**Benchtop nitrogen dry cabinet with humidity control**

**Who and why**
- Semiconductor and electronics labs store wafers in carriers, dies and boards between process steps. Room moisture and static ruin them.
- Users want to see the contents, set a humidity and walk away.

**Storage**
- Chamber of at least 100 L; carriers up to 220 mm tall go in at the front.
- Takes the labs' stiff shelves, 556 mm wide and 300 mm deep, up to four with 150 N on each, at height steps of 15 mm or less.
- With all fittings, door shut: at most 720 wide, 750 deep, 400 high. At most 18 kg.

**Atmosphere**
- From 60 to 10% RH within 40 minutes, at any supply pressure from 0.7 to 1.4 bar.
- Humidity readable from the front. Gas is used only when needed and shuts off if power fails.
- Room air must not flow back in; surplus gas starts to leave below 100 Pa.
- A supply fault of 5 bar bursts nothing.

**Static**
- Surfaces and shelves under 1 GΩ to earth (IEC 61340-5-1).
- At least four earth leads, up to 4 mm thick.

**Use**
- Door works with one hand, under 40 N, stays shut by itself and opens at least 120°.
- Indoors, 0 to 40 °C; wiped with diluted isopropanol.

**Connections, all on the right**
- 6.35 mm (1/4 in) gas tube, which may be tugged with 20 N.
- 12 V DC, barrel plug 5.5 x 2.1 mm, at most 0.5 A.

**Business**
- 400 a year. Factory cost under €900; tooling under €20,000 in all.
- We are a laboratory equipment maker with machining, sheet metal, plastics fabrication, welding, printing and assembly. Regular suppliers do castings, forgings, mouldings, extrusions, wire work, stampings, circuit boards and plating.

## Design

## What the gas and the shelves ask for

A 556 mm shelf sets the width. Inside 574 x 608 x 325 mm the chamber holds 113 L. Drying a mixed chamber from 60 to 10% RH takes ln 6 = 1.8 volumes of gas, so 40 minutes needs 113 x 1.8 / 40 = 5.1 L/min even at 0.7 bar.

Three pressures matter:
- 69 Pa, where the relief valve opens.
- About 0.3 kPa during a purge, an estimate.
- About 1 kPa, also an estimate, where the door seal should lift and vent after a supply fault.

I size the shell for 3.4 kPa, so the seal gives way first.

## Layout choices

| Choice | Taken | Weighed | Why it loses |
|---|---|---|---|
| Shell | 6 mm clear sheet, cemented | thermoformed tub | a 586 x 620 tub drawn 337 deep has 3.2 times the sheet's area, so 6 mm thins to 1.9 on average |
| Wall | 6 mm | 8 mm | about 20 kg against the 18 kg limit |
| Gas control | valve switched by humidity | steady bleed | 5.1 L/min is 7,300 L a day |
| Holding the door | lever latch | magnets | the free edge needs about 80 N; the hand may give 40 |
| Relief | weighted ball | spring | the opening force is 0.001 N, too small to set repeatably with a spring |
| Controls | inside, above the opening | box outside | needs sampling ports through the wall and takes width |

The sheet is static-dissipative PVC, which cements well and stands diluted isopropanol. At 3.4 kPa the roof sees about 0.31 x 0.0034 x 574² / 6² = 9.6 MPa. The PVC weighs about 13.4 kg (9.6 L at 1.4 kg/L), and the whole cabinet about 16 kg.

## Rails that carry a shelf through a tight opening

The opening is 558 x 258 mm, which leaves a shelf 1 mm each side. To catch that shelf, the rails must stand further in than the opening's edge. Each is a 3.2 mm wire, cranked 13 mm inwards from 5 mm uprights set 310 mm apart. Thirteen rails a side at 12.7 mm give the height steps. The shelf laps the rail's centreline by 8 mm. Being 300 mm deep, it can slip between the uprights, 305 mm clear, and would slide 9 mm to a bare wall, off the far rail. Two strips of the 6 mm sheet, 12 wide and 200 tall, are cemented upright to each side wall behind the rails. They stop it after 3 mm, which leaves 5 of lap.

I design for 200 N. A stiff shelf bears at the four cranks with 50 N each, 20 mm from the weld: 50 x 20.3 / 3.2 mm³ = 315 MPa, against 600 for hard-drawn wire. The weld softens the ends. There, 1,015 N·mm is 0.8 of the annealed wire's plastic moment (5.46 mm³ x 230 MPa), so the first rack gets a load test.

## A door that squeezes its seal evenly

A hollow 9 mm bulb in a 6.5 mm gap is squeezed 2.5 mm, or 28%. Its wall is only 0.6 mm, to keep the push on the door low. The seal line is 567 x 283 mm, so 1 kPa pushes with 160 N, half of it on the latch.

A 6 mm pane alone would bow away from the seal. A folded frame of 1.5 mm stainless with 12.5 mm flanges, 9 mm at the hinges, backs it. Along the top edge it has 193 GPa x 670 mm⁴, against 3 GPa x 2,700 mm⁴ for half the pane: 16 times stiffer. I estimate 2.0 mm of squeeze left at mid-span and 1.4 to 1.6 during a purge.

The hinge pins stand outside the left wall, so the door swings away from the tube and cable. The hinges alone would allow 195°, where a leaf meets a screw head 10 mm from the pin and a hand's 40 N at the door's edge becomes 40 x 601 / 10 = 2,400 N. Two stops of 12 mm sheet, cemented to the left wall, halt the door at 180°. They meet its frame 43 mm from the pins with 560 N, or 280 each: 280 x 60 / 10,400 mm³ = 1.6 MPa in the cement. Each hinge then carries 260 N, which bends its leaf to 260 x 17 / 35 mm³ = 126 MPa, against 230 for the annealed steel.

## The latch is a crank on a ramp

Pressing the lever home through 47° pushes a tongue 10.6 mm along a 15° ramp and behind a catch. That carries its guide pin 10.6 x sin 15° = 2.7 mm outwards from the door, which draws the door in, while the lever's tip travels 52 mm. When shut, 80 N on the nose turns the lever further shut: 70 x 8 − 40 x 10.5 = 140 N·mm. Two sprung 5 mm balls also hold it, shut and open. All four fixing screws sit at the base's left end, because further right they would come under the door gasket.

## Gas in at the top, out at the bottom

A 0.7 mm jet in the inlet stub meters the purge. At a discharge coefficient of about 0.8, choked nitrogen passes about 9.7 L/min per mm² and bar absolute, so 0.385 mm² gives 9 L/min at 1.4 bar and, just short of choking, 6.3 at 0.7. The bought solenoid valve is shut at rest.

Gas leaves low at the front right, through a lip on the side wall and under a 6 mm polypropylene ball. The ball weighs 0.10 g on a 4.3 mm seat: 0.001 N / 14.5 mm² = 69 Pa. It reseats by its own weight. Two side vents are provided, as the ball could cover one.

The control module is 38 mm high and hangs above the opening, clear of the carriers. Its display shows through the clear front above the door. The stub locates the module, and its two mount screws float.

## Where the charge goes

Charge spreads over the dissipative sheet. Metal spacers bond the racks to the inner skin, and an earth screw through each side wall joins the inner and outer faces. Foil tapes bridge the seams up to the roof, where a bar takes five leads in 4.5 mm holes. Wave washers keep the earth screws tight as the PVC creeps. Plain PET, acetal and TPE insulate, so films, relief valve and gasket are dissipative grades, adhesive included. Like the sheet and the tapes' adhesive, each is ordered with at most 0.1 GΩ: a film, its adhesive, the wall, a tape's adhesive and the roof in series make 5 x 0.1 = 0.5 GΩ. Floor, back, front, catch lip, shelf strips and door stops have no tape; what the cement adds there is to be measured. The bought elbow, button caps, fan, relief ball and nylon washers, and the foam wall seal, are small but insulate, so they miss the limit, and the field they leave at the carriers is to be measured. Before release each must change to a dissipative grade or to metal, the ball only to a grade as light. The gasket's grade is ordered as soft as plain TPE, or it would bow the door.

## Pieces and how they are made

| Pieces | Material | Process | What it asks of the shape |
|---|---|---|---|
| Shell panels, lips, pane, shelf strips, door stops | PVC | CNC routing | round inside corners, true edges for cement |
| Door frame, hinge leaves, module case and cover | stainless steel 304 | laser, folding, curling | bend radius of at least one thickness |
| Racks | stainless steel 304 wire | bending, resistance welding, electropolishing | one bend radius, rail ends square to the upright |
| Latch base, lever, tongue, catch | brass CC754S, chromed | investment casting | rounded recesses, bores finished afterwards |
| Detent spring | stainless steel 304 wire | coiling | 4.8 mm outside, for a 5.1 mm bore |
| Gasket | dissipative TPE | extrusion, fused mitres | one section all round |
| Relief body; cap | dissipative acetal | milling; turning | stock drill sizes |
| Inlet stub | brass C360 | turning from hexagon | thread relief |
| Ground bar | brass C360 | sawing, drilling | stock drill sizes |
| Tapes | aluminium 1050 | cut and folded | one bend |
| Overlay, bezel and rack label; wall seal | dissipative PET; foam | laser | flat |
| Two boards | FR4 | bought as circuit boards | clear screw lands |

The cost aim decides the latch's process. Milled from a 46 x 31 x 21 mm block, the base alone would lose over half its metal as chips; wax dies should fit the tooling budget, once quoted, and a mould for the shell would not. Fan, valve, elbow, buttons, socket, balls, pins and screws are bought.

## Order of assembly

1. Cement the shelf strips to the side panels while these lie flat. Weld the racks and screw them on; screw the ground bar to the roof.
2. Cement floor, sides, back, front and roof; add lips, rack tapes and earth screws.
3. Build the module, hang it on the right wall, screw in the stub, then tighten the mounts. Add overlay, rack label and elbow.
4. Fit the relief valve.
5. Join frame, pane, latch, hinges and gasket. Stick on the door tape, cement the door stops, hang the door and fit the catch.

Screws through the gas boundary are bedded in neutral silicone, which lets go for service.

## Check against the brief

| Target | Verdict |
|---|---|
| 100 L; 220 mm carriers | met: 113 L; opening 258 mm high, for carriers on the floor; above the lowest rail it leaves 188 mm, less the shelf |
| Shelves, 15 mm steps | met: opening 558 mm, steps 12.7 mm; the strips keep 5 mm of lap on the rails |
| 150 N a shelf | to be tested; designed for 200 N. Four shelves put 300 N on each rack, 75 N a screw in the PVC, so the load test must take all four |
| 720 x 750 x 400 mm | met: 682 x 655 x 353 |
| 18 kg | met: about 16 |
| 40 minutes to 10% RH | to be tested; 32 calculated at 0.7 bar |
| Readable humidity, gas only when needed, shut without power | readout above the door; valve closed at rest; control to be tested |
| No backflow, relief below 100 Pa | 69 Pa calculated; to be tested |
| 5 bar fault | valve rated 6 bar, elbow and ring 10; seal venting to be tested |
| Under 1 GΩ | missed by the small bought plastics and the foam seal, which must change; elsewhere 0.5 GΩ calculated with the dissipative grades; to be tested, cemented parts without a tape too |
| Four leads, 4 mm | met: five, 4.5 mm |
| One hand, 40 N, stays shut | to be tested; about 10 N at the tip should free the balls |
| 120° | met: 180°, where the door rests on its stops |
| 0 to 40 °C, isopropanol wipe | materials chosen for it; seal to be tested at both ends |
| Tube, 20 N tug | socket met; tug to be tested, 127 MPa calculated in the stub's neck |
| 12 V, plug, 0.5 A | met: 4 W, 0.33 A |
| Cost and tooling | not costed; quotes for pieces and dies must be added up against €900 and €20,000 before release; served by routed sheet, cast latch parts and bought valve and fan |

Trade-offs I accept:
- No metal links the tapes to the ground bar. The roof sheet carries the charge, so ordinary PVC would break the path.
- A limp tray loads the rails at mid-span and can bend them. The labs' shelves are stiff, and a label above the opening, level with the display, rules limp trays out.
- The door stops stand 50 mm out from the hinge lip. They take the width from 641 to 682 mm, of the 720 allowed.
- Vented nitrogen enters the room, which must be ventilated. A door left open would keep the valve open, 13 m³ a day, so the control must shut it and warn after an hour, past the 40 minutes that a purge may take; this function isn't in the model yet. A valve stuck open on a 5 bar fault passes 9.7 x 0.385 x 6 = 22 L/min, or 1.3 m³/h: 30 m³/h of fresh air for each cabinet keeps the room at 20% oxygen, and a room with less needs an oxygen alarm. This stays open: the labs must be asked which of the two their rooms have.

I hold back the release of the model that follows until the first rack has passed its load test, the insulating parts are replaced and the quotes keep to both cost limits.

design.py (build123d, millimetres) builds the pieces and their assembly, and ends with product, the parts list, where each made piece names the folder of its shop programs. Its other words: bodies: what moves as one, the first standing still; joins: how the copies of a body hold; joints: a tree, each at 0 in the pose drawn; after: joints that move first; holds_by: the pair that keeps a setting, or hand, or load; stops: copies that meet at the end of a range; loops: pins that close a linkage; followers: pushed along until they touch; springs: their two ends; order: each copy with the way it comes from, and how far; show: about six seconds of the product at work; along: threaded on before the wire is fixed; bends: pressed aside as the other moves; carries: the load of its use; yearly: how many are made in a year; spec: the ratings, loads, sizes and flows of such a product; aside: pushed off its place meanwhile; harnesses: wires and cables with their ends, holds and runs, cut to length. Part 1 of 2:

FILE: design.py
"""Benchtop nitrogen dry cabinet with humidity control."""
import math

from build123d import *


# Holes and washers
M3_CLEAR, M4_CLEAR, M4_SINK, M4_SUNK_HEAD, CLINCH_HOLE = 3.4, 4.5, 9.2, 8.96, 4.2
SPACER_T, WASHER_T, THIN_WASHER_T, M4_WASHER_T, M3_WASHER_T, WAVE_T = 3, 2, 1.5, 0.8, 0.5, 0.5

# Shell: its front face is y = 0
WIDTH, DEPTH, HEIGHT, WALL, EDGE_BREAK = 586, 620, 337, 6, 0.5
OUT_X, IN_X = WIDTH / 2, WIDTH / 2 - WALL
OPENING_W, OPENING_H, OPENING_R = 558, 258, 12  # passes a 556 shelf, which still laps a rail by 5 when pushed against the shelf strips
LIP_T, HINGE_LIP_Y, CATCH_LIP_Y = 12, (-4, 36), (-7, 24)
LIP_X = OUT_X + LIP_T / 2

# Door
DOOR_X, DOOR_Y, DOOR_Z, DOOR_H = (-305, 291.5), -14, 155, 304
DOOR_W, DOOR_MID = DOOR_X[1] - DOOR_X[0], sum(DOOR_X) / 2
FRAME_T, FRAME_DEPTH, CORNER_GAP = 1.5, 12.5, 0.2
LOW_FLANGE, LOW_FLANGE_L = 9, 14  # where the frame laps the hinge lip
FRAME_FLANGES = [FRAME_DEPTH, LOW_FLANGE, FRAME_DEPTH, FRAME_DEPTH]
WINDOW_X, WINDOW_H, WINDOW_R = (-258, 228.5), 230, 1
PANE_INSET, PANE_R, GROOVE_W, GROOVE_DEPTH, GROOVE_ANGLE, GROOVE_ENTRY = 3.2, 3, 7, 3, 60, 9
GROOVE_MOUTH = GROOVE_W - 2 * GROOVE_DEPTH / math.tan(math.radians(GROOVE_ANGLE))
GASKET_W, GASKET_H = 548, 264  # along its stem
BARB, DART_L, DART_TIP, DART_BORE = 0.45, 2.8, 2.2, 2.4
FOOT_W, FOOT_T, BULB_D, BULB_WALL, BULB_OUT = 16, 1.5, 9, 0.6, 9.5  # a thin bulb, so that it does not bow the door

# Hinges
LEAF_T, HINGE_H, KNUCKLE_H, KNUCKLE_GAP, CURL, LEAF_R = 2, 52, 26, 0.2, 290, 3
HINGE_PIN_D, HINGE_PIN_L, TIGHT_EYE, LOOSE_EYE = 5, 50, 2.44, 2.6
HINGE_ZS, HINGE_PITCH = (DOOR_Z - 103, DOOR_Z + 103), 25
LEAF_EDGE, DOOR_LEAF_L, DOOR_LEAF_HOLE, LIP_LEAF_L, LIP_LEAF_HOLE = 5, 32, 21.5, 18, 11
TAPE_W, TAPE_FOLD, TAPE_TAIL = 14, 16, 10
TAPE_T = 0.3  # foil
HINGE_X, HINGE_Y = -(OUT_X + LIP_T + TAPE_T + LEAF_T + TIGHT_EYE), -2
HINGE_SCREW_ZS = [z + s * HINGE_PITCH / 2 for z in HINGE_ZS for s in (-1, 1)]
DOOR_SWING = 180
DOOR_STOP_Y = 2 * HINGE_Y - DOOR_Y  # where the door's face lies after half a turn
DOOR_STOP_L, DOOR_STOP_NOSE, DOOR_STOP_ROOT, DOOR_STOP_GAP, DOOR_STOP_PITCH = 62, 14, 110, 2, 100

# Latch, from the left end of its base on the door's face. The lever is a crank that throws the tongue 10 up a ramp;
# two sprung balls in the tongue hold it shut and open.
LATCH_X, LATCH_H, BASE_L, BASE_W, CHANNEL_W = 240, 21, 46, 31, 16.6
STOP_L, FLOOR_X, FLOOR_T, CAST_R = 3, (23, 31), 2, 0.5
LEVER_W, LEVER_T, GRIP_W, LEVER_TIP, LEVER_END, FLARE_X = 16, 5.5, 10.5, -53, 29.5, (-22, -16)
FORK_W, FORK_X, NOTCH_X, WEB_T, TAIL_W, WEB_SWING, PRONG_SWING = 9.6, 14.6, 23, 2.2, 9, 15.2, 18.3
PIVOT, KNEE, GUIDE = (10.5, -17.5), (18.5, -7), (40, -9)
PIN_D, PIN_TIGHT, PIN_LOOSE, BOSS_R = 3, 2.97, 3.1, 3
RAMP_ANGLE, RAMP_W, LEVER_SWING = 15, 3.1, 47
RAMP = Vector(1, 0).rotate(Axis.Z, -RAMP_ANGLE)
NOSE, NOSE_R, NOSE_W, NOSE_TAPER = (60, -5.3), 1.8, 12, 10  # it bears 4 beyond the catch's lead-in
DETENT, DETENT_BALL, DETENT_BORE, DETENT_SEAT = (39.5, -15.5), 5, 5.1, 3.5
SPRING_D, SPRING_WIRE, SPRING_COILS, SPRING_FREE = 4.8, 0.8, 5.5, 10.4  # 12 N on each seated ball
DETENT_Z = (CHANNEL_W - math.sqrt(DETENT_BALL**2 - DETENT_SEAT**2)) / 2
DETENT_LIFT, SEAT_DRILL = DETENT_Z + (DETENT_BALL - CHANNEL_W) / 2, (BASE_W + CHANNEL_W) / 2 + 1
SPRING_L = 2 * DETENT_Z - math.sqrt(DETENT_BALL**2 - (SPRING_D - 2 * SPRING_WIRE)**2)
LATCH_SCREWS = [(x, s * (BASE_W + CHANNEL_W) / 4) for x in (4.5, 13.5) for s in (-1, 1)]
CATCH_H, CATCH_FOOT, CATCH_PITCH, BRIDGE_W, BRIDGE_T, CATCH_LEG = 52, 6, 38, 25, 3.3, 2.5
LEAD_L, LEAD_RISE = 3, 1.6
CATCH_Z = DOOR_Z - 0.8  # level with the tongue once the door hangs in its hinges' play
BRIDGE_IN = CATCH_LIP_Y[0] - (DOOR_Y + NOSE[1] - NOSE_R) + 0.07

# Racks
RACK_Y, RACK_Z, RACK_SPAN, RACK_HOLES = DEPTH / 2, 170, 310, 184
POST_D, POST_END, POST_FLAT, POST_HOLE = 5, 5.5, 11, 4.3
FLAT_T, FLAT_W = 0.4 * POST_D, 1.96 * POST_D
POST_X = IN_X - SPACER_T - FLAT_T / 2
RAILS, RAIL_PITCH, RAIL_D, RAIL_OUT, CRANK, CRANK_R = 13, 12.7, 3.2, 13, 35, 6
SET_DOWN = 0.14  # a butt weld over the rail's whole section; its burn-off and collar are left off
RACK_TEMPER = "hard-drawn, yield 600 MPa or more"
STRIP_W, STRIP_H, STRIP_SPAN = 12, 200, 240  # these strips keep a shelf from sliding off the far rail
EARTH_Y, EARTH_Z = RACK_Y + RACK_SPAN / 2, RACK_Z + RACK_HOLES / 2

# Ground bar
BAR_AT, BAR_L, BAR_W, BAR_H = (248, 596.5), 42, 12, 12
BAR_WAYS, BAR_PITCH, BAR_BORE, BAR_BORE_Z, BAR_TAP, BAR_DRILL = 5, 8.2, 4.5, 6, 6.1, 7.2  # the tapped hole ends above the wire's floor
BAR_XS = [(k - (BAR_WAYS - 1) / 2) * BAR_PITCH for k in range(BAR_WAYS)]
BAR_FEET = [(s * 1.5 * BAR_PITCH, -2.5) for s in (-1, 1)]

# Relief valve: a 0.1 g ball on a 4.3 seat lifts at 69 Pa
RELIEF_W, RELIEF_D, RELIEF_H, RELIEF_Z = 12, 13, 38, 17
SEAT_D, PORT_Y, PORT_Z, RELIEF_SCREW_ZS = 4.3, 12, 11, (4, 34)
VENT_D, VENT_ZS = 4, (21.5, 26.5)  # two vents, as the ball could cover one
BALL_D, BALL_BORE, BORE_DEPTH, CAP_L, RING_SEAT, RING_DEPTH = 6, 8, 19, 9, 8, 0.75
CAP_HEAD, CAP_HEAD_T = 11, 1.5
PORT_D, DUCT_D, PORT_DEPTH, THROAT_DEPTH = 4.8, 5, LIP_T / 2 + 2.8, RELIEF_H - PORT_Z + 1
POINT = 1 / math.tan(math.radians(59))
BALL_Z = RELIEF_H - BORE_DEPTH - (BALL_BORE - SEAT_D) / 2 * POINT + math.sqrt(BALL_D**2 - SEAT_D**2) / 2
BALL_LIFT = RELIEF_H - CAP_L - BALL_Z - BALL_D / 2

# Humidity module, from the middle of its underside
CASE_W, CASE_L, CASE_H, CASE_T, CASE_LOW = 43, 140, 36.8, 1, 20
CASE_WALLS = [CASE_H, CASE_LOW, CASE_H, CASE_H]
COVER_H, PAD_T, PAD_GAP, PAD_Y, MODULE_GAP = 38, 2.2, THIN_WASHER_T, (-53, 67), 1.2
MODULE_X, MODULE_Y, MODULE_Z = IN_X - PAD_GAP - CASE_W / 2, WALL + MODULE_GAP + CASE_L / 2, HEIGHT - WALL - MODULE_GAP - COVER_H
CASE_IN = CASE_W / 2 - CASE_T
BUTTONS, SOCKET, INLET = [(-34.5, 17.5), (-22, 17.5)], (5.5, 17.5), (57.5, 29)
BUTTON_THREAD, BEZEL_D, BUTTON_D, SOCKET_THREAD, SOCKET_D, LUG_DEPTH, LUG_PITCH = 7, 9, 6, 8, 10, 15, 4
MOUNTS = [(-45, 25), (38, 19)]  # under the overlay
MOUNT_HOLE, MOUNT_POCKET, MOUNT_DEPTH = 4.5, 8.5, 2.4  # the stub locates the module, and these screws float
COVER_SCREWS, INTAKES = [(-48, 13), (48, 13)], [(-54 + 6 * k, 26) for k in range(7)]
INTAKE_L, SLOT_W = 10, 3
DISPLAY_W, DISPLAY_H, DISPLAY_Z, FILM_T = 29, 11, 27.5, 0.25
OVERLAY_Y, OVERLAY_H = (-51.5, 87), 42
LABEL_W, LABEL_H = 110, 16  # "Stiff shelves only, 150 N each"
BOARD_T, BOARD_R, BOARD_HOLE, STANDOFF_L = 1.6, 2, 3.2, 6
CONTROL_SIZE, CONTROL_Y = (36, 68), -19
CONTROL_HOLES = [(x, y) for x in (-13.5, 13.5) for y in (-30, 30)]
READOUT_SIZE, READOUT_Z, READOUT_HOLES = (37, 31), 20, [(-13.5, -6), (13.5, -6)]
FAN_Y, FAN_S, FAN_T, FAN_PITCH, FAN_BORE, FAN_HUB = 40, 30, 10, 24, 27.6, 16
FAN_HOLES = [(x * FAN_PITCH / 2, FAN_Y + y * FAN_PITCH / 2) for x in (-1, 1) for y in (-1, 1)]
GRILLE = [(s * y, length) for y, length in ((2.25, 27), (6.75, 23), (11.25, 14)) for s in (-1, 1)]
VALVE_L, VALVE_W, VALVE_H, COIL_L, VALVE_SEAT, OUTLET_D, VALVE_PITCH = 20, 21, 14, 17, 8, 4, 12
OUTLET_X = CASE_IN - VALVE_L / 2
VALVE_SCREW_XS = [OUTLET_X + s * VALVE_PITCH / 2 for s in (-1, 1)]
STUB_D, STUB_L, STUB_HEX, STUB_AF, STUB_BORE = 7.8, 15, 5, 8, 2
STUB_THREAD, STUB_NECK, STUB_RELIEF, STUB_TAP, STUB_DRILL = 6.5, 4, 1.6, 6, 8  # M5 x 0.8 at both ends
STUB_SEAL_T, VALVE_PORT = 1, 6.8  # the flat sealing ring of M5 fittings, on a plain land under the shoulder
JET_D, JET_L = 0.7, 3  # meters the purge to 9 L/min at 1.4 bar, which the relief valve passes at under 0.3 kPa
ELBOW_AXIS, ELBOW_D, ELBOW_REACH, TUBE_BORE = 20, 12.5, 15.5, 6.6  # push-in socket for 1/4 in (6.35) tube

UP, DOWN = (Align.CENTER, Align.CENTER, Align.MIN), (Align.CENTER, Align.CENTER, Align.MAX)
DOOR_BOLTS = [(HINGE_X + DOOR_LEAF_HOLE, z - DOOR_Z) for z in HINGE_SCREW_ZS]
LATCH_BOLTS = [(LATCH_X + x, z) for x, z in LATCH_SCREWS]
RACK_TAPS = [(RACK_Y + a * RACK_SPAN / 2, RACK_Z + b * RACK_HOLES / 2) for a, b in ((-1, -1), (-1, 1), (1, -1))]
SIDE_HOLES = [(EARTH_Y, EARTH_Z, POST_HOLE)]
MODULE_HOLES = ([(*p, BEZEL_D + 1.5) for p in BUTTONS] + [(*p, MOUNT_HOLE) for p in MOUNTS]
                + [(*SOCKET, SOCKET_D + 2), (*INLET, STUB_D + 0.2)])  # the wall steadies the stub against a tug on the tube
SERVICE_HOLES = [(MODULE_Y + y, MODULE_Z + z, d) for y, z, d in MODULE_HOLES] + [(PORT_Y, RELIEF_Z + PORT_Z, PORT_D)]
WALL_MOUNTS = [(MODULE_Y + y, MODULE_Z + z) for y, z in MOUNTS]
TOP_HOLES = [(BAR_AT[0] + x, BAR_AT[1] + y, M3_CLEAR) for x, y in BAR_FEET]
CASE_SIDE_HOLES = ([(*p, BUTTON_THREAD + 0.2) for p in BUTTONS] + [(*p, CLINCH_HOLE) for p in MOUNTS]
                   + [(*SOCKET, SOCKET_THREAD + 0.2), (*INLET, STUB_D + 1.2)])
CASE_REAR_HOLES = [(x, INLET[1], M3_CLEAR) for x in VALVE_SCREW_XS] + [(OUTLET_X, INLET[1], OUTLET_D)]
RACK_TAPE = (HEIGHT - EARTH_Z + TAPE_TAIL, TAPE_FOLD, [HEIGHT - EARTH_Z])
DOOR_TAPE = (HEIGHT - HINGE_ZS[0] + HINGE_H / 2, LIP_T + TAPE_FOLD, [HEIGHT - z for z in HINGE_SCREW_ZS])


def outline(xs, ys, radius=0, holes=()):
    """A rectangle between two x and two y, with holes (x, y, d)."""
    with BuildSketch() as shape:
        with Locations((sum(xs) / 2, sum(ys) / 2)):
            Rectangle(xs[1] - xs[0], ys[1] - ys[0])
        if radius:
            fillet(shape.vertices(), radius)
        for x, y, d in holes:
            with Locations((x, y)):
                Circle(d / 2, mode=Mode.SUBTRACT)
    return shape.sketch


def about(size, middle=0):
    return middle - size / 2, middle + size / 2


def facing(point, way):
    """A place whose z axis points the given way."""
    turns = {"+x": (0, 90, 0), "-x": (0, -90, 0), "+y": (-90, 0, 0), "-y": (90, 0, 0), "+z": (0, 0, 0), "-z": (180, 0, 0)}
    return Location(point, turns[way])


def blind_hole(d, depth, thread=0, thread_depth=0):
    """What a twist drill, and a tap after it, take out below z = 0."""
    mouth = [(thread / 2, 0), (thread / 2, -thread_depth), (d / 2, -thread_depth)] if thread else [(d / 2, 0)]
    with BuildPart() as hole:
        with BuildSketch(Plane.XZ):
            Polygon((0, 0), *mouth, (d / 2, -depth), (0, -depth - d / 2 * POINT), align=None)
        revolve(axis=Axis.Z)
    return hole.part


# ---- Shell

def make_panel(xs, ys, holes=(), thickness=WALL):
    with BuildPart() as panel:
        extrude(outline(xs, ys, holes=holes), thickness)
    return panel.part


def make_floor():
    return make_panel(about(WIDTH), (0, DEPTH))


def make_top():
    with BuildPart() as top:
        add(make_panel(about(WIDTH), (0, DEPTH), TOP_HOLES))
        chamfer(top.faces().sort_by(Axis.Z)[-1].outer_wire().edges(), EDGE_BREAK)
    return top.part


def make_back():
    return make_panel(about(WIDTH), (WALL, HEIGHT - WALL))


def make_front_face():
    with BuildPart() as front:
        add(make_back())
        extrude(outline(about(OPENING_W), about(OPENING_H, DOOR_Z), OPENING_R), WALL, mode=Mode.SUBTRACT)
    return front.part


def make_left_side(more=()):
    return make_panel((WALL, DEPTH - WALL), (WALL, HEIGHT - WALL), [*SIDE_HOLES, *[(*p, 4) for p in RACK_TAPS], *more])


def make_right_side():
    with BuildPart() as side:
        add(make_left_side(SERVICE_HOLES))
        with Locations(*[(*p, WALL) for p in WALL_MOUNTS]):
            Hole(MOUNT_POCKET / 2, MOUNT_DEPTH)
    return side.part


def make_hinge_lip():
    return make_panel(HINGE_LIP_Y, (0, HEIGHT), [(HINGE_Y + LIP_LEAF_HOLE, z, 4) for z in HINGE_SCREW_ZS], LIP_T)


def make_door_stop():
    """The opened door leans on its nose. Its root is cemented to the left side, clear of hinge lip and tape."""
    inner, behind = -LIP_T - DOOR_STOP_GAP, HINGE_LIP_Y[1] + DOOR_STOP_GAP
    with BuildPart() as stop:
        with BuildSketch() as side:
            Polygon((0, behind), (0, DOOR_STOP_ROOT), (-DOOR_STOP_L, DOOR_STOP_Y + DOOR_STOP_NOSE), (-DOOR_STOP_L, DOOR_STOP_Y),
                    (inner, DOOR_STOP_Y), (inner, behind), align=None)
            fillet(side.vertices().filter_by_position(Axis.X, -DOOR_STOP_L - 1, inner + 1), 2)
        extrude(amount=LIP_T / 2, both=True)
    return stop.part


def make_shelf_strip():
    return make_panel(about(STRIP_W), about(STRIP_H))


CATCH_TAP, RELIEF_TAP = (3.3, 14, 4, 11.5), (2.5, 10.5, 3, 8.5)


def make_catch_lip():
    with BuildPart() as lip:
        add(make_panel(CATCH_LIP_Y, (0, HEIGHT), thickness=LIP_T))
        with Locations(*[facing((CATCH_LIP_Y[0], z, LIP_T / 2), "-x") for z in about(CATCH_PITCH, CATCH_Z)]):
            add(blind_hole(*CATCH_TAP), mode=Mode.SUBTRACT)
        with Locations(*[facing((CATCH_LIP_Y[1], RELIEF_Z + z, LIP_T / 2), "+x") for z in RELIEF_SCREW_ZS]):
            add(blind_hole(*RELIEF_TAP), mode=Mode.SUBTRACT)
        # two crossing bores lead chamber gas to the relief valve
        with Locations(facing((PORT_Y, RELIEF_Z + PORT_Z, 0), "-z")):
            add(blind_hole(PORT_D, PORT_DEPTH), mode=Mode.SUBTRACT)
        with Locations(facing((CATCH_LIP_Y[1], RELIEF_Z + PORT_Z, LIP_T / 2), "+x")):
            add(blind_hole(DUCT_D, CATCH_LIP_Y[1] - PORT_Y), mode=Mode.SUBTRACT)
    return lip.part


# ---- Folded sheet

def make_fold(length, height, t, ear=0):
    """A bend of inside radius t along x, and the flange that rises from it, longer by an ear at each end."""
    with BuildPart() as fold:
        with BuildSketch(Plane.YZ):
            with Locations((0, 2 * t)):
                Circle(2 * t)
                Circle(t, mode=Mode.SUBTRACT)
            Rectangle(2 * t, 2 * t, align=Align.MIN, mode=Mode.INTERSECT)
        extrude(amount=length / 2, both=True)
        with Locations((0, 1.5 * t, 2 * t)):
            Box(length + 2 * ear, t, height - 2 * t, align=UP)
    return fold.part


def make_pan(width, length, t, heights):
    """A tray with closed corners; heights of its flanges at +y, -x, -y and +x."""
    with BuildPart() as pan:
        Box(width - 4 * t, length - 4 * t, t, align=UP)
        for k, height in enumerate(heights):
            along, across = (length, width) if k % 2 else (width, length)
            with Locations(Rot(0, 0, 90 * k) * Pos(0, across / 2 - 2 * t)):
                add(make_fold(along - 4 * t, height, t, t - CORNER_GAP))
    return pan.part


def make_tape(drop, fold, holes):
    """Grounding tape that runs up a wall's outside (x = 0) and folds over the top (z = 0)."""
    with BuildPart() as tape:
        with Locations(Plane((-TAPE_T, 0, TAPE_T), (0, 1, 0), (0, 0, -1))):
            add(make_fold(TAPE_W, drop + TAPE_T, TAPE_T))
        extrude(outline((-fold, -TAPE_T), about(TAPE_W)), TAPE_T)
        with Locations(*[facing((0, 0, -z), "+x") for z in holes]):
            Hole(M4_CLEAR / 2)
    return tape.part


def make_rack_tape():
    return make_tape(*RACK_TAPE)


def make_door_tape():
    return make_tape(*DOOR_TAPE)


# ---- Door, face down

def frame_holes():
    with BuildSketch() as holes:
        add(outline(WINDOW_X, about(WINDOW_H), WINDOW_R))
        with Locations(*DOOR_BOLTS):
            Circle(M4_CLEAR / 2)
        with Locations(*LATCH_BOLTS):
            Circle(M3_CLEAR / 2)
    return holes.sketch


def flange_notch():
    return outline(about(2 * LOW_FLANGE_L, DOOR_X[0]), (LOW_FLANGE, 2 * FRAME_DEPTH), 1)


def make_door_frame():
    with BuildPart() as frame:
        with Locations((DOOR_MID, 0)):
            add(make_pan(DOOR_W, DOOR_H, FRAME_T, FRAME_FLANGES))
        extrude(frame_holes(), FRAME_T, mode=Mode.SUBTRACT)
        extrude(Plane.XZ * flange_notch(), DOOR_H, both=True, mode=Mode.SUBTRACT)
    return frame.part


def make_door_pane():
    with BuildPart() as pane:
        extrude(outline(about(DOOR_W - 2 * PANE_INSET, DOOR_MID), about(DOOR_H - 2 * PANE_INSET), PANE_R), WALL)
        for plane, apart, length in ((Plane.YZ, GASKET_H, GASKET_W), (Plane.XZ, GASKET_W, GASKET_H)):
            with BuildSketch(plane):  # dovetail groove for the gasket's stem
                with Locations(*[(x, WALL - GROOVE_DEPTH / 2) for x in about(apart)]):
                    Trapezoid(GROOVE_W, GROOVE_DEPTH, GROOVE_ANGLE)
            extrude(amount=length / 2, both=True, mode=Mode.SUBTRACT)
        with Locations((0, 0, WALL)), GridLocations(GASKET_W, GASKET_H, 2, 2):
            Hole(GROOVE_ENTRY / 2, GROOVE_DEPTH)
        with Locations(*[(*p, WALL) for p in DOOR_BOLTS]):  # these heads lie flush, beside the gasket's foot
            CounterSinkHole(M4_CLEAR / 2, M4_SINK / 2, counter_sink_angle=90)
        with Locations(*LATCH_BOLTS):
            Hole(M3_CLEAR / 2)
    return pane.part


def gasket_section():
    """A hollow bulb on a flat foot, whose hollow dart snaps into the pane. The shut door squeezes the bulb by 2.5."""
    barb = (GROOVE_MOUTH / 2 + BARB, -BARB * math.tan(math.radians(GROOVE_ANGLE)))
    dart = [(DART_TIP / 2, -DART_L), barb, (GROOVE_MOUTH / 2, 0)]
    with BuildSketch() as section:
        add(outline((-FOOT_W, BULB_OUT), (0, FOOT_T)))
        Polygon(*dart, *[(-x, y) for x, y in dart[::-1]], align=None)
        with Locations((0, barb[1])):
            Circle(DART_BORE / 2, mode=Mode.SUBTRACT)
        with Locations((BULB_OUT, BULB_D / 2)):
            Circle(BULB_D / 2)
            Circle(BULB_D / 2 - BULB_WALL, mode=Mode.SUBTRACT)
        fillet(section.vertices().filter_by_position(Axis.Y, *about(0.1, FOOT_T)).sort_by(Axis.X)[-1], 0.3)
    return section.sketch


def make_gasket(length):
    with BuildPart() as gasket:
        with BuildSketch(Plane.YZ):
            add(gasket_section())
        extrude(amount=length, both=True)
        for s in (-1, 1):
            split(bisect_by=Plane((s * length / 2, 0, 0), z_dir=(-s, 1, 0)))
    return gasket.part


def make_long_gasket():
    return make_gasket(GASKET_W)


def make_short_gasket():
    return make_gasket(GASKET_H)


# ---- Hinges, about the pin

def make_knuckle(eye, height):
    with BuildPart() as knuckle:
        with BuildSketch(Plane.XZ):
            add(outline((eye, eye + LEAF_T), about(height)))
        revolve(axis=Axis.Z, revolution_arc=CURL)
    return knuckle.part


def make_door_leaf():
    bend_y = DOOR_Y - HINGE_Y + LEAF_T
    with BuildPart() as leaf:
        with Locations(Plane((LOOSE_EYE, bend_y, 0), (0, 0, 1), (1, 0, 0))):
            add(make_fold(HINGE_H, DOOR_LEAF_L - LOOSE_EYE, LEAF_T))
        fillet(leaf.edges().filter_by(Axis.Y).group_by(Axis.X)[-1], LEAF_R)
        with BuildSketch(Plane.YZ.offset(LOOSE_EYE)):
            add(outline((bend_y, -LEAF_EDGE), about(HINGE_H)))
            add(outline((-LEAF_EDGE, 0), about(KNUCKLE_H)))
        extrude(amount=LEAF_T)
        add(make_knuckle(LOOSE_EYE, KNUCKLE_H))
        with Locations(*[facing((DOOR_LEAF_HOLE, 0, z), "+y") for z in about(HINGE_PITCH)]):
            Hole(M4_CLEAR / 2)
    return leaf.part


def lip_leaf_outline(start):
    with BuildSketch() as shape:
        add(outline((start, LIP_LEAF_L), about(HINGE_H), holes=[(LIP_LEAF_HOLE, z, M4_CLEAR) for z in about(HINGE_PITCH)]))
        fillet(shape.vertices().group_by(Axis.X)[-1], LEAF_R)
        add(outline((start, LEAF_EDGE), about(KNUCKLE_H + 2 * KNUCKLE_GAP)), mode=Mode.SUBTRACT)
    return shape.sketch


def make_lip_leaf():
    height = (HINGE_H - KNUCKLE_H) / 2 - KNUCKLE_GAP
    with BuildPart() as leaf:
        with BuildSketch(Plane.YZ.offset(TIGHT_EYE)):
            add(lip_leaf_outline(0))
        extrude(amount=LEAF_T)
        with Locations(*[facing((0, 0, z), "-z") for z in about(HINGE_H - height)]):
            add(make_knuckle(TIGHT_EYE, height))
    return leaf.part


# ---- Latch

LATCH_TAP = (2.5, 8, 3, 6)


def withdrawn(spot):
    """Where a spot of the tongue lies with the lever lifted."""
    knee = Vector(PIVOT) + (Vector(KNEE) - PIVOT).rotate(Axis.Z, LEVER_SWING)
    link, aside = Vector(GUIDE) - KNEE, RAMP.cross(Vector(GUIDE) - knee).Z
    turn = math.degrees(math.asin(aside / link.length) - math.atan2(link.Y, link.X)) - RAMP_ANGLE
    return knee + (Vector(spot) - KNEE).rotate(Axis.Z, turn)


DETENT_SEATS = [spot - (0, 0, BASE_W / 2) for spot in (Vector(DETENT), withdrawn(DETENT))]


def ramp_slot():
    run = (withdrawn(GUIDE) - GUIDE).length
    with BuildSketch() as slot:
        with Locations(Location(GUIDE, -RAMP_ANGLE) * Pos(0.25 - run / 2, 0)):
            SlotCenterToCenter(run + 0.5, RAMP_W)
    return slot.sketch


def cast_recess(side, width):
    """What a die's core leaves open between two cheeks, with rounded corners."""
    with BuildPart() as recess:
        extrude(side, width / 2, both=True)
        fillet(recess.faces().filter_by(Plane.XY).edges(), CAST_R)
    return recess.part


def make_base_casting():
    with BuildSketch() as channel:  # it leaves a stop under the lever, and a strip of floor that ties the cheeks
        add(outline((-1, BASE_L + 1), (-LATCH_H - 1, LEVER_T - LATCH_H)))
        add(outline(FLOOR_X, (-LATCH_H, -FLOOR_T)))
        add(outline((STOP_L, FLOOR_X[0]), (-LATCH_H, 1)))
        add(outline((FLOOR_X[1], BASE_L + 1), (-LATCH_H, 1)))
    with BuildPart() as base:
        with BuildSketch() as cheek:
            Polygon((0, 0), (0, -LATCH_H), (BASE_L - 5, -LATCH_H), (BASE_L, GUIDE[1]), (BASE_L, 0), align=None)
            fillet(cheek.vertices().sort_by(Axis.Y)[:3], 2)
        extrude(amount=BASE_W / 2, both=True)
        add(cast_recess(channel.sketch, CHANNEL_W), mode=Mode.SUBTRACT)
    return base.part


def make_latch_base():
    with BuildPart() as base:
        add(make_base_casting())
        extrude(ramp_slot(), BASE_W, both=True, mode=Mode.SUBTRACT)
        with Locations(PIVOT):
            Hole(PIN_TIGHT / 2)
        with Locations(*[facing((x, 0, z), "+y") for x, z in LATCH_SCREWS]):
            add(blind_hole(*LATCH_TAP), mode=Mode.SUBTRACT)
        with Locations(*[facing(seat, "-z") for seat in DETENT_SEATS]):  # through the lower cheek into the upper
            add(blind_hole(DETENT_SEAT, SEAT_DRILL), mode=Mode.SUBTRACT)
    return base.part


def make_lever_casting():
    back = LEVER_T - LATCH_H
    plan = [(LEVER_TIP, GRIP_W / 2), (FLARE_X[0], GRIP_W / 2), (FLARE_X[1], LEVER_W / 2), (LEVER_END, LEVER_W / 2)]
    with BuildSketch() as fork:
        add(outline((FORK_X, LEVER_END + 2), (WEB_T - LATCH_H, 0)))
        add(outline((0, FORK_X), (KNEE[1] - BOSS_R - 0.5, 0)))
        fillet(fork.vertices(), 1)
    with BuildPart() as lever:
        with BuildSketch() as side:
            Polygon((LEVER_TIP, -LATCH_H), (LEVER_END, -LATCH_H), (LEVER_END, back), (KNEE[0] + BOSS_R / 2, KNEE[1] + BOSS_R),
                    (KNEE[0] - BOSS_R / 2, KNEE[1] + BOSS_R), (PIVOT[0] - BOSS_R, back),
                    (LEVER_TIP + 7, back), (LEVER_TIP + 3, back + 3), (LEVER_TIP, back + 3), align=None)
            fillet(side.vertices().group_by(Axis.Y)[-1], BOSS_R)
            fillet(side.vertices().filter_by_position(Axis.Y, back + 2.5, back + 3.5), 1.2)
        extrude(amount=LEVER_W / 2, both=True)
        with BuildSketch(Plane.XZ):
            Polygon(*[(x, -z) for x, z in plan], *plan[::-1], align=None)
            add(outline((NOTCH_X, LEVER_END + 1), about(FORK_W), CAST_R), mode=Mode.SUBTRACT)
        extrude(amount=LATCH_H, mode=Mode.INTERSECT)
        add(cast_recess(fork.sketch, FORK_W), mode=Mode.SUBTRACT)
    return lever.part


LEVER_BORES, TONGUE_BORES = [(*PIVOT, PIN_LOOSE), (*KNEE, PIN_TIGHT)], [(*KNEE, PIN_LOOSE), (*GUIDE, PIN_TIGHT), (*DETENT, DETENT_BORE)]


def reamed(casting, bores):
    with BuildPart() as piece:
        add(casting)
        for x, y, d in bores:
            with Locations((x, y)):
                Hole(d / 2)
    return piece.part


def make_latch_lever():
    return reamed(make_lever_casting(), LEVER_BORES)


def make_tongue_casting():
    under, over, start, tip = KNEE[1] + BOSS_R, KNEE[1] - BOSS_R, NOTCH_X + 4, NOSE[0] + NOSE_R
    plan = [(0, LEVER_W / 2), (tip - NOSE_TAPER, LEVER_W / 2), (tip + 1, NOSE_W / 2)]
    with BuildSketch() as swing:  # where the lever's prongs pass
        with Locations(KNEE):
            Circle(PRONG_SWING)
    with BuildPart() as tongue:
        with BuildSketch() as side:
            Polygon((start, -LATCH_H), (BASE_L - 4, -LATCH_H), (BASE_L + 1.5, NOSE[1] - NOSE_R), (NOSE[0], NOSE[1] - NOSE_R),
                    (NOSE[0], NOSE[1] + NOSE_R), (BASE_L, NOSE[1] + NOSE_R), (BASE_L - 4.5, GUIDE[1] + BOSS_R), (start, GUIDE[1] + BOSS_R), align=None)
            fillet(side.vertices().filter_by_position(Axis.X, GUIDE[0], NOSE[0] - 1), 3)
            with Locations(NOSE):
                Circle(NOSE_R)
            with Locations(KNEE):
                Circle(WEB_SWING, mode=Mode.SUBTRACT)
                Circle(BOSS_R)
            Polygon((KNEE[0], under), (KNEE[0], over), (GUIDE[0], over), (GUIDE[0], GUIDE[1] + BOSS_R), align=None)
            fillet(side.vertices().filter_by_position(Axis.Y, *about(0.2, over)).sort_by(Axis.X)[-1], CAST_R)
        extrude(amount=LEVER_W / 2, both=True)
        with BuildSketch(Plane.XZ):  # the nose tapers, to find the catch
            Polygon(*[(x, -z) for x, z in plan], *plan[::-1], align=None)
        extrude(amount=LATCH_H, mode=Mode.INTERSECT)
        with Locations(*[(0, 0, z) for z in about(TAIL_W + LEVER_W)]):
            add(cast_recess(swing.sketch, LEVER_W), mode=Mode.SUBTRACT)
    return tongue.part


def make_latch_tongue():
    return reamed(make_tongue_casting(), TONGUE_BORES)


def make_detent_spring():
    return make_sleeve(SPRING_D, SPRING_D - 2 * SPRING_WIRE, SPRING_L)


def catch_window(rise=0):
    return outline(about(BRIDGE_W - 2 * CATCH_LEG), (-2, BRIDGE_IN + rise), 1)


def make_catch_casting():
    with BuildPart() as catch:
        with BuildSketch(Plane.YZ) as side:
            add(outline(about(CATCH_H), (0, CATCH_FOOT)))
            add(outline(about(BRIDGE_W), (0, BRIDGE_IN + BRIDGE_T)))
            fillet(side.vertices().filter_by_position(Axis.Y, 1, CATCH_H), 2)
            add(catch_window(), mode=Mode.SUBTRACT)
        extrude(amount=LIP_T / 2, both=True)
        extrude(outline(about(LIP_T), about(CATCH_H), 3), CATCH_H, mode=Mode.INTERSECT)
        with BuildSketch(Plane.YZ.offset(-LIP_T / 2)):  # lead-in, on which the tongue draws the door shut
            add(catch_window(LEAD_RISE))
        extrude(amount=math.hypot(LEAD_L, LEAD_RISE), dir=(LEAD_L, 0, -LEAD_RISE), mode=Mode.SUBTRACT)
    return catch.part


def make_catch():
    return reamed(make_catch_casting(), [(0, y, M4_CLEAR) for y in about(CATCH_PITCH)])


# ---- Racks and ground bar

def make_rack_upright():
    flat = RACK_HOLES / 2 + POST_END - POST_FLAT
    full = flat - 1.2 * POST_D
    with BuildPart() as post:
        Cylinder(POST_D / 2, full, align=UP, rotation=(0, 0, 45))
        with BuildSketch(Plane.XY.offset(full)):
            RectangleRounded(POST_D, POST_D, POST_D / 2 - 0.01)
        with BuildSketch(Plane.XY.offset(flat)):
            RectangleRounded(FLAT_T, FLAT_W, 0.3)
        loft()
        extrude(post.faces().sort_by(Axis.Z)[-1], POST_FLAT)
        with Locations(facing((0, 0, RACK_HOLES / 2), "+x")):
            Hole(POST_HOLE / 2)
        mirror(about=Plane.XY)
    return post.part


def rail_path():
    """From the middle between the uprights, x into the chamber; each cranked end butts against its upright."""
    post, leg = Vector(0, RACK_SPAN / 2), Vector(0, -1).rotate(Axis.Z, CRANK)
    crank, end = post + leg * (RAIL_OUT / leg.X), post + leg * (POST_D / 2 - SET_DOWN)
    return [Vector(end.X, -end.Y), Vector(crank.X, -crank.Y), crank, end]


def make_rack_rail():
    with BuildPart() as rail:
        with BuildLine() as path:
            FilletPolyline(*rail_path(), radius=CRANK_R)
        with BuildSketch(Plane(path.line @ 0, z_dir=path.line % 0)):
            Circle(RAIL_D / 2)
        sweep()
    return rail.part


BAR_FOOT_TAP = (2.5, 7, 3, 5)


def make_ground_bar():
    with BuildPart() as bar:
        Box(BAR_L, BAR_W, BAR_H, align=UP)
        with Locations(*[facing((x, 0, BAR_BORE_Z), "-y") for x in BAR_XS]):
            Hole(BAR_BORE / 2)
        with Locations(*[(x, 0, BAR_H) for x in BAR_XS]):
            add(blind_hole(3.3, BAR_DRILL, 4, BAR_TAP), mode=Mode.SUBTRACT)
        with Locations(*[facing((*p, 0), "-z") for p in BAR_FEET]):
            add(blind_hole(*BAR_FOOT_TAP), mode=Mode.SUBTRACT)
    return bar.part


# ---- Relief valve

def make_relief_body():
    with BuildPart() as body:
        Box(RELIEF_W, RELIEF_D, RELIEF_H, align=UP)
        with Locations((0, 0, RELIEF_H)):
            add(blind_hole(BALL_BORE, BORE_DEPTH), mode=Mode.SUBTRACT)
            add(blind_hole(SEAT_D, THROAT_DEPTH), mode=Mode.SUBTRACT)
        with Locations(facing((0, -RELIEF_D / 2, PORT_Z), "-y")):
            add(blind_hole(DUCT_D, RELIEF_D / 2), mode=Mode.SUBTRACT)
            Hole(RING_SEAT / 2, RING_DEPTH)
        with Locations(*[facing((0, RELIEF_D / 2, z), "+y") for z in VENT_ZS]):
            Hole(VENT_D / 2, RELIEF_D / 2)
        with Locations(*[facing((0, 0, z), "+y") for z in RELIEF_SCREW_ZS]):
            Hole(M3_CLEAR / 2)
    return body.part


CAP_D, CAP_CHAMFER, CAP_HOLE, CAP_HOLE_Z = BALL_BORE - 0.1, 0.5, 3.1, RELIEF_SCREW_ZS[1] - RELIEF_H + CAP_L


def make_relief_cap():
    """Stops the ball. It rests on its head, by which it is turned until the upper fixing screw passes through it."""
    with BuildPart() as cap:
        Cylinder(CAP_D / 2, CAP_L, align=UP)
        chamfer(cap.edges().sort_by(Axis.Z)[0], CAP_CHAMFER)
        with Locations((0, 0, CAP_L)):
            Cylinder(CAP_HEAD / 2, CAP_HEAD_T, align=UP)
        with Locations(facing((0, 0, CAP_HOLE_Z), "+y")):
            Hole(CAP_HOLE / 2)
    return cap.part


# ---- Humidity module

def case_floor_holes():
    with BuildSketch() as holes:
        with Locations(*[(x, CONTROL_Y + y) for x, y in CONTROL_HOLES]):
            Circle(CLINCH_HOLE / 2)
        with Locations(*FAN_HOLES):
            Circle(M3_CLEAR / 2)
        for y, length in GRILLE:
            with Locations((0, FAN_Y + y)):
                SlotOverall(length, SLOT_W)
    return holes.sketch


def display_window():
    return outline(about(DISPLAY_W), about(DISPLAY_H, DISPLAY_Z), 0.5)


def make_module_case():
    holes = ([(facing((CASE_W / 2, y, z), "+x"), d) for y, z, d in CASE_SIDE_HOLES]
             + [(facing((x, CASE_L / 2, z), "+y"), d) for x, z, d in CASE_REAR_HOLES]
             + [(facing((-CASE_W / 2, y, z), "-x"), CLINCH_HOLE) for y, z in COVER_SCREWS]
             + [(facing((x, -CASE_L / 2, READOUT_Z + z), "-y"), CLINCH_HOLE) for x, z in READOUT_HOLES])
    with BuildPart() as case:
        add(make_pan(CASE_W, CASE_L, CASE_T, CASE_WALLS))
        extrude(case_floor_holes(), CASE_T, mode=Mode.SUBTRACT)
        extrude(Plane.XZ.offset(CASE_L / 2) * display_window(), -CASE_T, mode=Mode.SUBTRACT)
        for place, d in holes:
            with Locations(place):
                Hole(d / 2, CASE_T)
    return case.part


COVER_LOW = 3


def cover_side():
    with BuildSketch() as side:
        add(outline(about(CASE_L), (COVER_LOW, COVER_H - 2 * CASE_T), holes=[(*p, M3_CLEAR) for p in COVER_SCREWS]))
        with Locations(*INTAKES):
            SlotOverall(INTAKE_L, SLOT_W, rotation=90, mode=Mode.SUBTRACT)
    return side.sketch


def make_module_cover():
    left = -CASE_W / 2 - CASE_T
    with BuildPart() as cover:
        extrude(Plane.YZ.offset(left) * cover_side(), CASE_T)
        with Locations(Plane((left, 0, COVER_H - 2 * CASE_T), (0, 1, 0), (1, 0, 0))):
            add(make_fold(CASE_L, CASE_W + CASE_T, CASE_T))
    return cover.part


def make_wall_seal():  # grips buttons, socket and stub, and is squeezed down to a spacer on each mount screw
    holes = [(*p, BEZEL_D - 1) for p in BUTTONS] + [(*SOCKET, SOCKET_D - 1), (*INLET, STUB_D - 1)] + [(*p, 9) for p in MOUNTS]
    with BuildPart() as seal:
        extrude(outline(PAD_Y, (6, CASE_H), 2, holes), PAD_T)
    return seal.part


def make_control_overlay():
    holes = [(*p, BUTTON_D + 1) for p in BUTTONS] + [(*SOCKET, SOCKET_D + 2), (*INLET, STUB_AF + 1.5)]
    with BuildPart() as overlay:
        extrude(outline(OVERLAY_Y, (0, OVERLAY_H), 2, holes), FILM_T)
    return overlay.part


def make_rack_label():
    with BuildPart() as label:
        extrude(outline(about(LABEL_W), about(LABEL_H), 2), FILM_T)
    return label.part


def make_display_bezel():
    with BuildPart() as bezel:
        extrude(outline(about(2 * CASE_IN - 0.4), (2 * CASE_T, CASE_H), 0.5), FILM_T)
        extrude(display_window(), FILM_T, mode=Mode.SUBTRACT)
    return bezel.part


def make_board(size, holes):
    with BuildPart() as board:
        extrude(outline(about(size[0]), about(size[1]), BOARD_R, [(*p, BOARD_HOLE) for p in holes]), BOARD_T)
    return board.part


def make_control_board():
    return make_board(CONTROL_SIZE, CONTROL_HOLES)


def make_display_board():
    return make_board(READOUT_SIZE, READOUT_HOLES)


def make_inlet_stub():
    relief = -STUB_SEAL_T - STUB_RELIEF
    with BuildPart() as stub:
        with BuildSketch(Plane.XZ):
            Polygon((0, -STUB_THREAD), (2, -STUB_THREAD), (2.5, 0.5 - STUB_THREAD), (2.5, relief), (STUB_NECK / 2, relief),
                    (STUB_NECK / 2, -STUB_SEAL_T), (2.5, -STUB_SEAL_T), (2.5, 0), (STUB_D / 2, 0), (STUB_D / 2, STUB_L), (0, STUB_L), align=None)
        revolve(axis=Axis.Z)
        with BuildSketch(Plane.XY.offset(STUB_L)):
            RegularPolygon(STUB_AF / 2, 6, major_radius=False)
        extrude(amount=-STUB_HEX)
        with Locations((0, 0, STUB_L)):
            add(blind_hole(4.2, STUB_DRILL, 5, STUB_TAP), mode=Mode.SUBTRACT)
            add(blind_hole(STUB_BORE, STUB_L + STUB_THREAD - JET_L), mode=Mode.SUBTRACT)
            Hole(JET_D / 2)
    return stub.part


# ---- Bought units

def make_sleeve(d, bore, height):
    with BuildPart() as sleeve:
        Cylinder(d / 2, height, align=UP)
        Hole(bore / 2)
    return sleeve.part


def make_nut(d, across, height):
    with BuildPart() as nut:
        with BuildSketch():
            RegularPolygon(across / 2, 6, major_radius=False)
        extrude(amount=height)
        Hole(d / 2)
    return nut.part


def make_lock_nut():
    with BuildPart() as nut:
        add(make_nut(3, 5.5, 2.4))
        add(make_sleeve(5.2, 3, 4))
    return nut.part


def make_valve_body():
    """Inlet M5 at z = 0, coil below, outlet and two M3 holes in the face toward +y."""
    rear = CASE_L / 2 - CASE_T - INLET[0]
    with BuildPart() as valve:
        extrude(outline(about(VALVE_H), (rear - VALVE_W, rear), 1), -VALVE_L)
        Cylinder(VALVE_H / 2 - 0.2, VALVE_L + COIL_L, align=DOWN)
        for d, depth in ((5, VALVE_PORT), (1.6, VALVE_SEAT)):
            Hole(d / 2, depth)
        with Locations((0, 0, -VALVE_SEAT)):
            Cylinder(3.5, 4, align=DOWN, mode=Mode.SUBTRACT)
            Cylinder(2.05, 15, align=DOWN, mode=Mode.SUBTRACT)
        with Locations(facing((0, rear, -VALVE_L / 2), "+y")):
            Hole(1.5, rear - 2)
        with Locations(*[facing((0, rear, x - CASE_IN), "+y") for x in VALVE_SCREW_XS]):
            Hole(1.5, 6)
    return valve.part


def make_elbow_stud():
    with BuildPart() as stud:
        add(make_nut(2.5, STUB_AF, 6))
        with Locations((0, 0, -4)):
            add(make_sleeve(5, 2.5, 15))
    return stud.part


def make_elbow_body():
    socket = facing((0, 0, ELBOW_AXIS), "-x")
    with BuildPart() as body:
        with Locations(socket * Pos(0, 0, -5.5)):
            Cylinder(5.5, 9, align=UP)
        with Locations(socket * Pos(0, 0, 3.5)):
            Cylinder(ELBOW_D / 2, ELBOW_REACH - 3.5, align=UP)
        fillet(body.edges().sort_by(Axis.X)[-1], 2)
        with Locations((0, 0, 6)):
            Cylinder(4.5, ELBOW_AXIS - 6, align=UP)
            Hole(2.5, 5)
            Hole(1.25, ELBOW_AXIS - 6)
        with Locations(socket * Pos(0, 0, -2)):
            Cylinder(2, 5, align=UP, mode=Mode.SUBTRACT)
        with Locations(socket * Pos(0, 0, ELBOW_REACH)):
            Hole(TUBE_BORE / 2, ELBOW_REACH - 2.5)
            Hole(4.2, 4)
        with Locations(socket * Pos(0, 0, ELBOW_REACH - 4)):
            Cylinder(4.8, 1, align=UP, mode=Mode.SUBTRACT)
    return body.part


def make_elbow_collar():
    with BuildPart() as collar:
        with Locations((0, 0, 0.8)):
            Cylinder(5.8, 3, align=UP)
        chamfer(collar.edges().sort_by(Axis.Z)[-1], 0.4)
        with Locations((0, 0, -4)):
            Cylinder(4.2, 5, align=UP)
            Cylinder(4.8, 1, align=UP)
        Hole(TUBE_BORE / 2)
    return collar.part


def make_panel_unit(flange, height, thread, bore, bore_depth):
    """A flange on z = 0, a threaded barrel and two solder lugs behind it."""
    with BuildPart() as unit:
        Cylinder(flange / 2, height, align=UP)
        Cylinder(thread / 2, LUG_DEPTH - 4, align=DOWN)
        with GridLocations(0, LUG_PITCH, 1, 2):
            Box(2, 0.5, LUG_DEPTH, align=DOWN)
        with Locations((0, 0, height)):
            Hole(bore / 2, bore_depth)
    return unit.part


def make_button_body():
    return make_panel_unit(BEZEL_D, 6, BUTTON_THREAD, BUTTON_D + 0.2, 5)


def make_button_cap():
    with BuildPart() as cap:
        with Locations((0, 0, 2)):
            Cylinder(BUTTON_D / 2, 9, align=UP)
        fillet(cap.edges().sort_by(Axis.Z)[-1], 1.2)
    return cap.part


def make_dc_socket():  # takes a 5.5 x 2.1 barrel plug
    with BuildPart() as socket:
        add(make_panel_unit(SOCKET_D, 4, SOCKET_THREAD, 5.7, 10))
        with Locations((0, 0, -6)):
            Cylinder(1, 8.5, align=UP)
    return socket.part


def make_fan_frame():
    with BuildPart() as frame:
        extrude(outline(about(FAN_S), about(FAN_S), 2.5, [(0, 0, FAN_BORE)]), FAN_T)
        Cylinder(FAN_HUB / 2, 1.8, align=UP)
        with PolarLocations((FAN_HUB + FAN_BORE) / 4, 3, -90):
            Box(7.5, 3.4, 1.8, align=UP)
        with GridLocations(FAN_PITCH, FAN_PITCH, 2, 2):
            Hole(1.6)
    return frame.part


def make_fan_rotor():
    with BuildPart() as rotor:
        with Locations((0, 0, 2)):
            Cylinder(FAN_HUB / 2, FAN_T - 2.5, align=UP)
        with Locations((0, 0, 5.8)), PolarLocations(9.8, 7):
            Box(6, 8, 0.7, rotation=(40, 0, 0))
    return rotor.part


def make_screw(kind, d, length):
    """Pan head with a cross recess, or button or countersunk head with a hexagon socket."""
    head, height, crown = {("pan", 4): (8, 3.1, 4.9), ("button", 4): (7.6, 2.2, 3.1),
                           ("button", 3): (5.7, 1.65, 2.4), ("sunk", 4): (M4_SUNK_HEAD, 0, 0)}[kind, d]
    with BuildPart() as screw:
        Cylinder(d / 2, length, align=DOWN)
        chamfer(screw.edges().sort_by(Axis.Z)[0], 0.12 * d)
        if kind == "sunk":
            Cone(d / 2, head / 2, (head - d) / 2, align=DOWN)
        else:
            rim = height * (0.45 if kind == "pan" else 0.17)
            with BuildSketch(Plane.XZ):
                with BuildLine():
                    Polyline((crown / 2, height), (0, height), (0, 0), (head / 2, 0), (head / 2, rim))
                    RadiusArc((crown / 2, height), (head / 2, rim), head / 2)
                make_face()
            revolve(axis=Axis.Z)
        with BuildSketch(Plane.XY.offset(height)):
            if kind == "pan":
                Rectangle(d, 1)
                Rectangle(1, d)
            else:
                RegularPolygon((d + 1) / 4, 6, major_radius=False)
        extrude(amount=-0.4 * d, mode=Mode.SUBTRACT)
    return screw.part


def make_pin(d, length):
    with BuildPart() as pin:
        Cylinder(d / 2, length, align=UP)
        chamfer(pin.edges().filter_by(GeomType.CIRCLE), d / 10)
    return pin.part


def make_set_screw():
    with BuildPart() as screw:
        with Locations((0, 0, -8)):
            add(make_pin(4, 8))
        with BuildSketch():
            RegularPolygon(1, 6, major_radius=False)
        extrude(amount=-2.5, mode=Mode.SUBTRACT)
    return screw.part


def make_dome_nut():
    with BuildPart() as nut:
        add(make_nut(4, 7, 3.2))
        Cylinder(3.2, 4.8, align=UP)
        with Locations((0, 0, 4.8)):
            Sphere(3.2, 0, 90, align=UP)
        Hole(2, 4.8)
    return nut.part


def make_clinch_nut():
    with BuildPart() as nut:
        Cylinder(6.3 / 2, 1.5, align=UP)
        Cylinder(CLINCH_HOLE / 2, 0.9, align=DOWN)
        Hole(1.5)
    return nut.part


def make_o_ring(bore, cord):
    with BuildPart() as ring:
        Torus((bore + cord) / 2, cord / 2)
    return ring.part


def make_ball(d):
    with BuildPart() as ball:
        Sphere(d / 2)
    return ball.part

# ---- Places

DOOR = facing((0, DOOR_Y, DOOR_Z), "+y")
PANE_BACK = DOOR * Pos(0, 0, FRAME_T + WALL)
LATCH = Pos(LATCH_X, DOOR_Y, DOOR_Z)
CATCH = facing((LIP_X, CATCH_LIP_Y[0], CATCH_Z), "-y")
RACKS = [Pos(-POST_X, RACK_Y, RACK_Z), Pos(POST_X, RACK_Y, RACK_Z) * Rot(0, 0, 180)]
SIDES = [(-1, "-x", "+x"), (1, "+x", "-x")]  # sign, outward, inward
BAR = Pos(*BAR_AT, HEIGHT)
RELIEF = Pos(LIP_X, CATCH_LIP_Y[1] + RELIEF_D / 2, RELIEF_Z)
MODULE = Pos(MODULE_X, MODULE_Y, MODULE_Z)
CONTROL = MODULE * Pos(0, CONTROL_Y, STANDOFF_L)
READOUT = MODULE * facing((0, STANDOFF_L + BOARD_T - CASE_L / 2, READOUT_Z), "-y")
FAN = MODULE * Pos(0, FAN_Y, CASE_T)
VALVE = MODULE * facing((CASE_IN, *INLET), "+x")
ELBOW = VALVE * Pos(0, 0, STUB_SEAL_T + STUB_L)
COLLAR = ELBOW * facing((-ELBOW_REACH, 0, ELBOW_AXIS), "-x")
PANEL_UNITS = [MODULE * facing((CASE_W / 2, *p), "+x") for p in (*BUTTONS, SOCKET)]

if __name__ == "__main__":
    upright, rail, rack_tape = make_rack_upright(), make_rack_rail(), make_rack_tape()
    long_gasket, short_gasket, door_leaf, lip_leaf = make_long_gasket(), make_short_gasket(), make_door_leaf(), make_lip_leaf()
    m3x6, m4x12, wave_washer = make_screw("button", 3, 6), make_screw("button", 4, 12), make_sleeve(9, 4.3, WAVE_T)
    dome_nut, clinch_nut, standoff = make_dome_nut(), make_clinch_nut(), make_sleeve(CLINCH_HOLE, 3, STANDOFF_L)
    washer, thin_washer, latch_pin = make_sleeve(7, 3.2, WASHER_T), make_sleeve(9, 4.3, THIN_WASHER_T), make_pin(PIN_D, 30)
    assembly = Compound(children=[
        Location() * make_floor(),  # Floor-1
        Pos(0, 0, HEIGHT - WALL) * make_top(),  # Top-1
        facing((0, DEPTH, 0), "-y") * make_back(),  # Back-1
        facing((0, WALL, 0), "-y") * make_front_face(),  # Front face-1
        Location(Plane.YZ.offset(-OUT_X)) * make_left_side(),  # Left side-1
        Location(Plane.YZ.offset(IN_X)) * make_right_side(),  # Right side-1
        Location(Plane.YZ.offset(-OUT_X - LIP_T)) * make_hinge_lip(),  # Hinge lip-1
        Location(Plane.YZ.offset(OUT_X)) * make_catch_lip(),  # Catch lip-1
        *[Location(Plane.YZ.offset(x)) * Pos(y, RACK_Z) * make_shelf_strip() for x in (-IN_X, IN_X - WALL) for y in about(STRIP_SPAN, RACK_Y)],  # Shelf strip
        *[Pos(-OUT_X, 0, z) * make_door_stop() for z in about(DOOR_STOP_PITCH, DOOR_Z)],  # Door stop
        facing((0, 0, MODULE_Z + DISPLAY_Z), "-y") * make_rack_label(),  # Rack label-1
        *[rack * Pos(0, y) * upright for rack in RACKS for y in about(RACK_SPAN)],  # Rack upright
        *[rack * Pos(0, 0, (k - RAILS // 2) * RAIL_PITCH) * rail for rack in RACKS for k in range(RAILS)],  # Rack rail
        *[facing((s * IN_X, *p), way) * make_sleeve(9, 4.3, SPACER_T) for s, _, way in SIDES for p in (*RACK_TAPS, (EARTH_Y, EARTH_Z))],  # Rack spacer
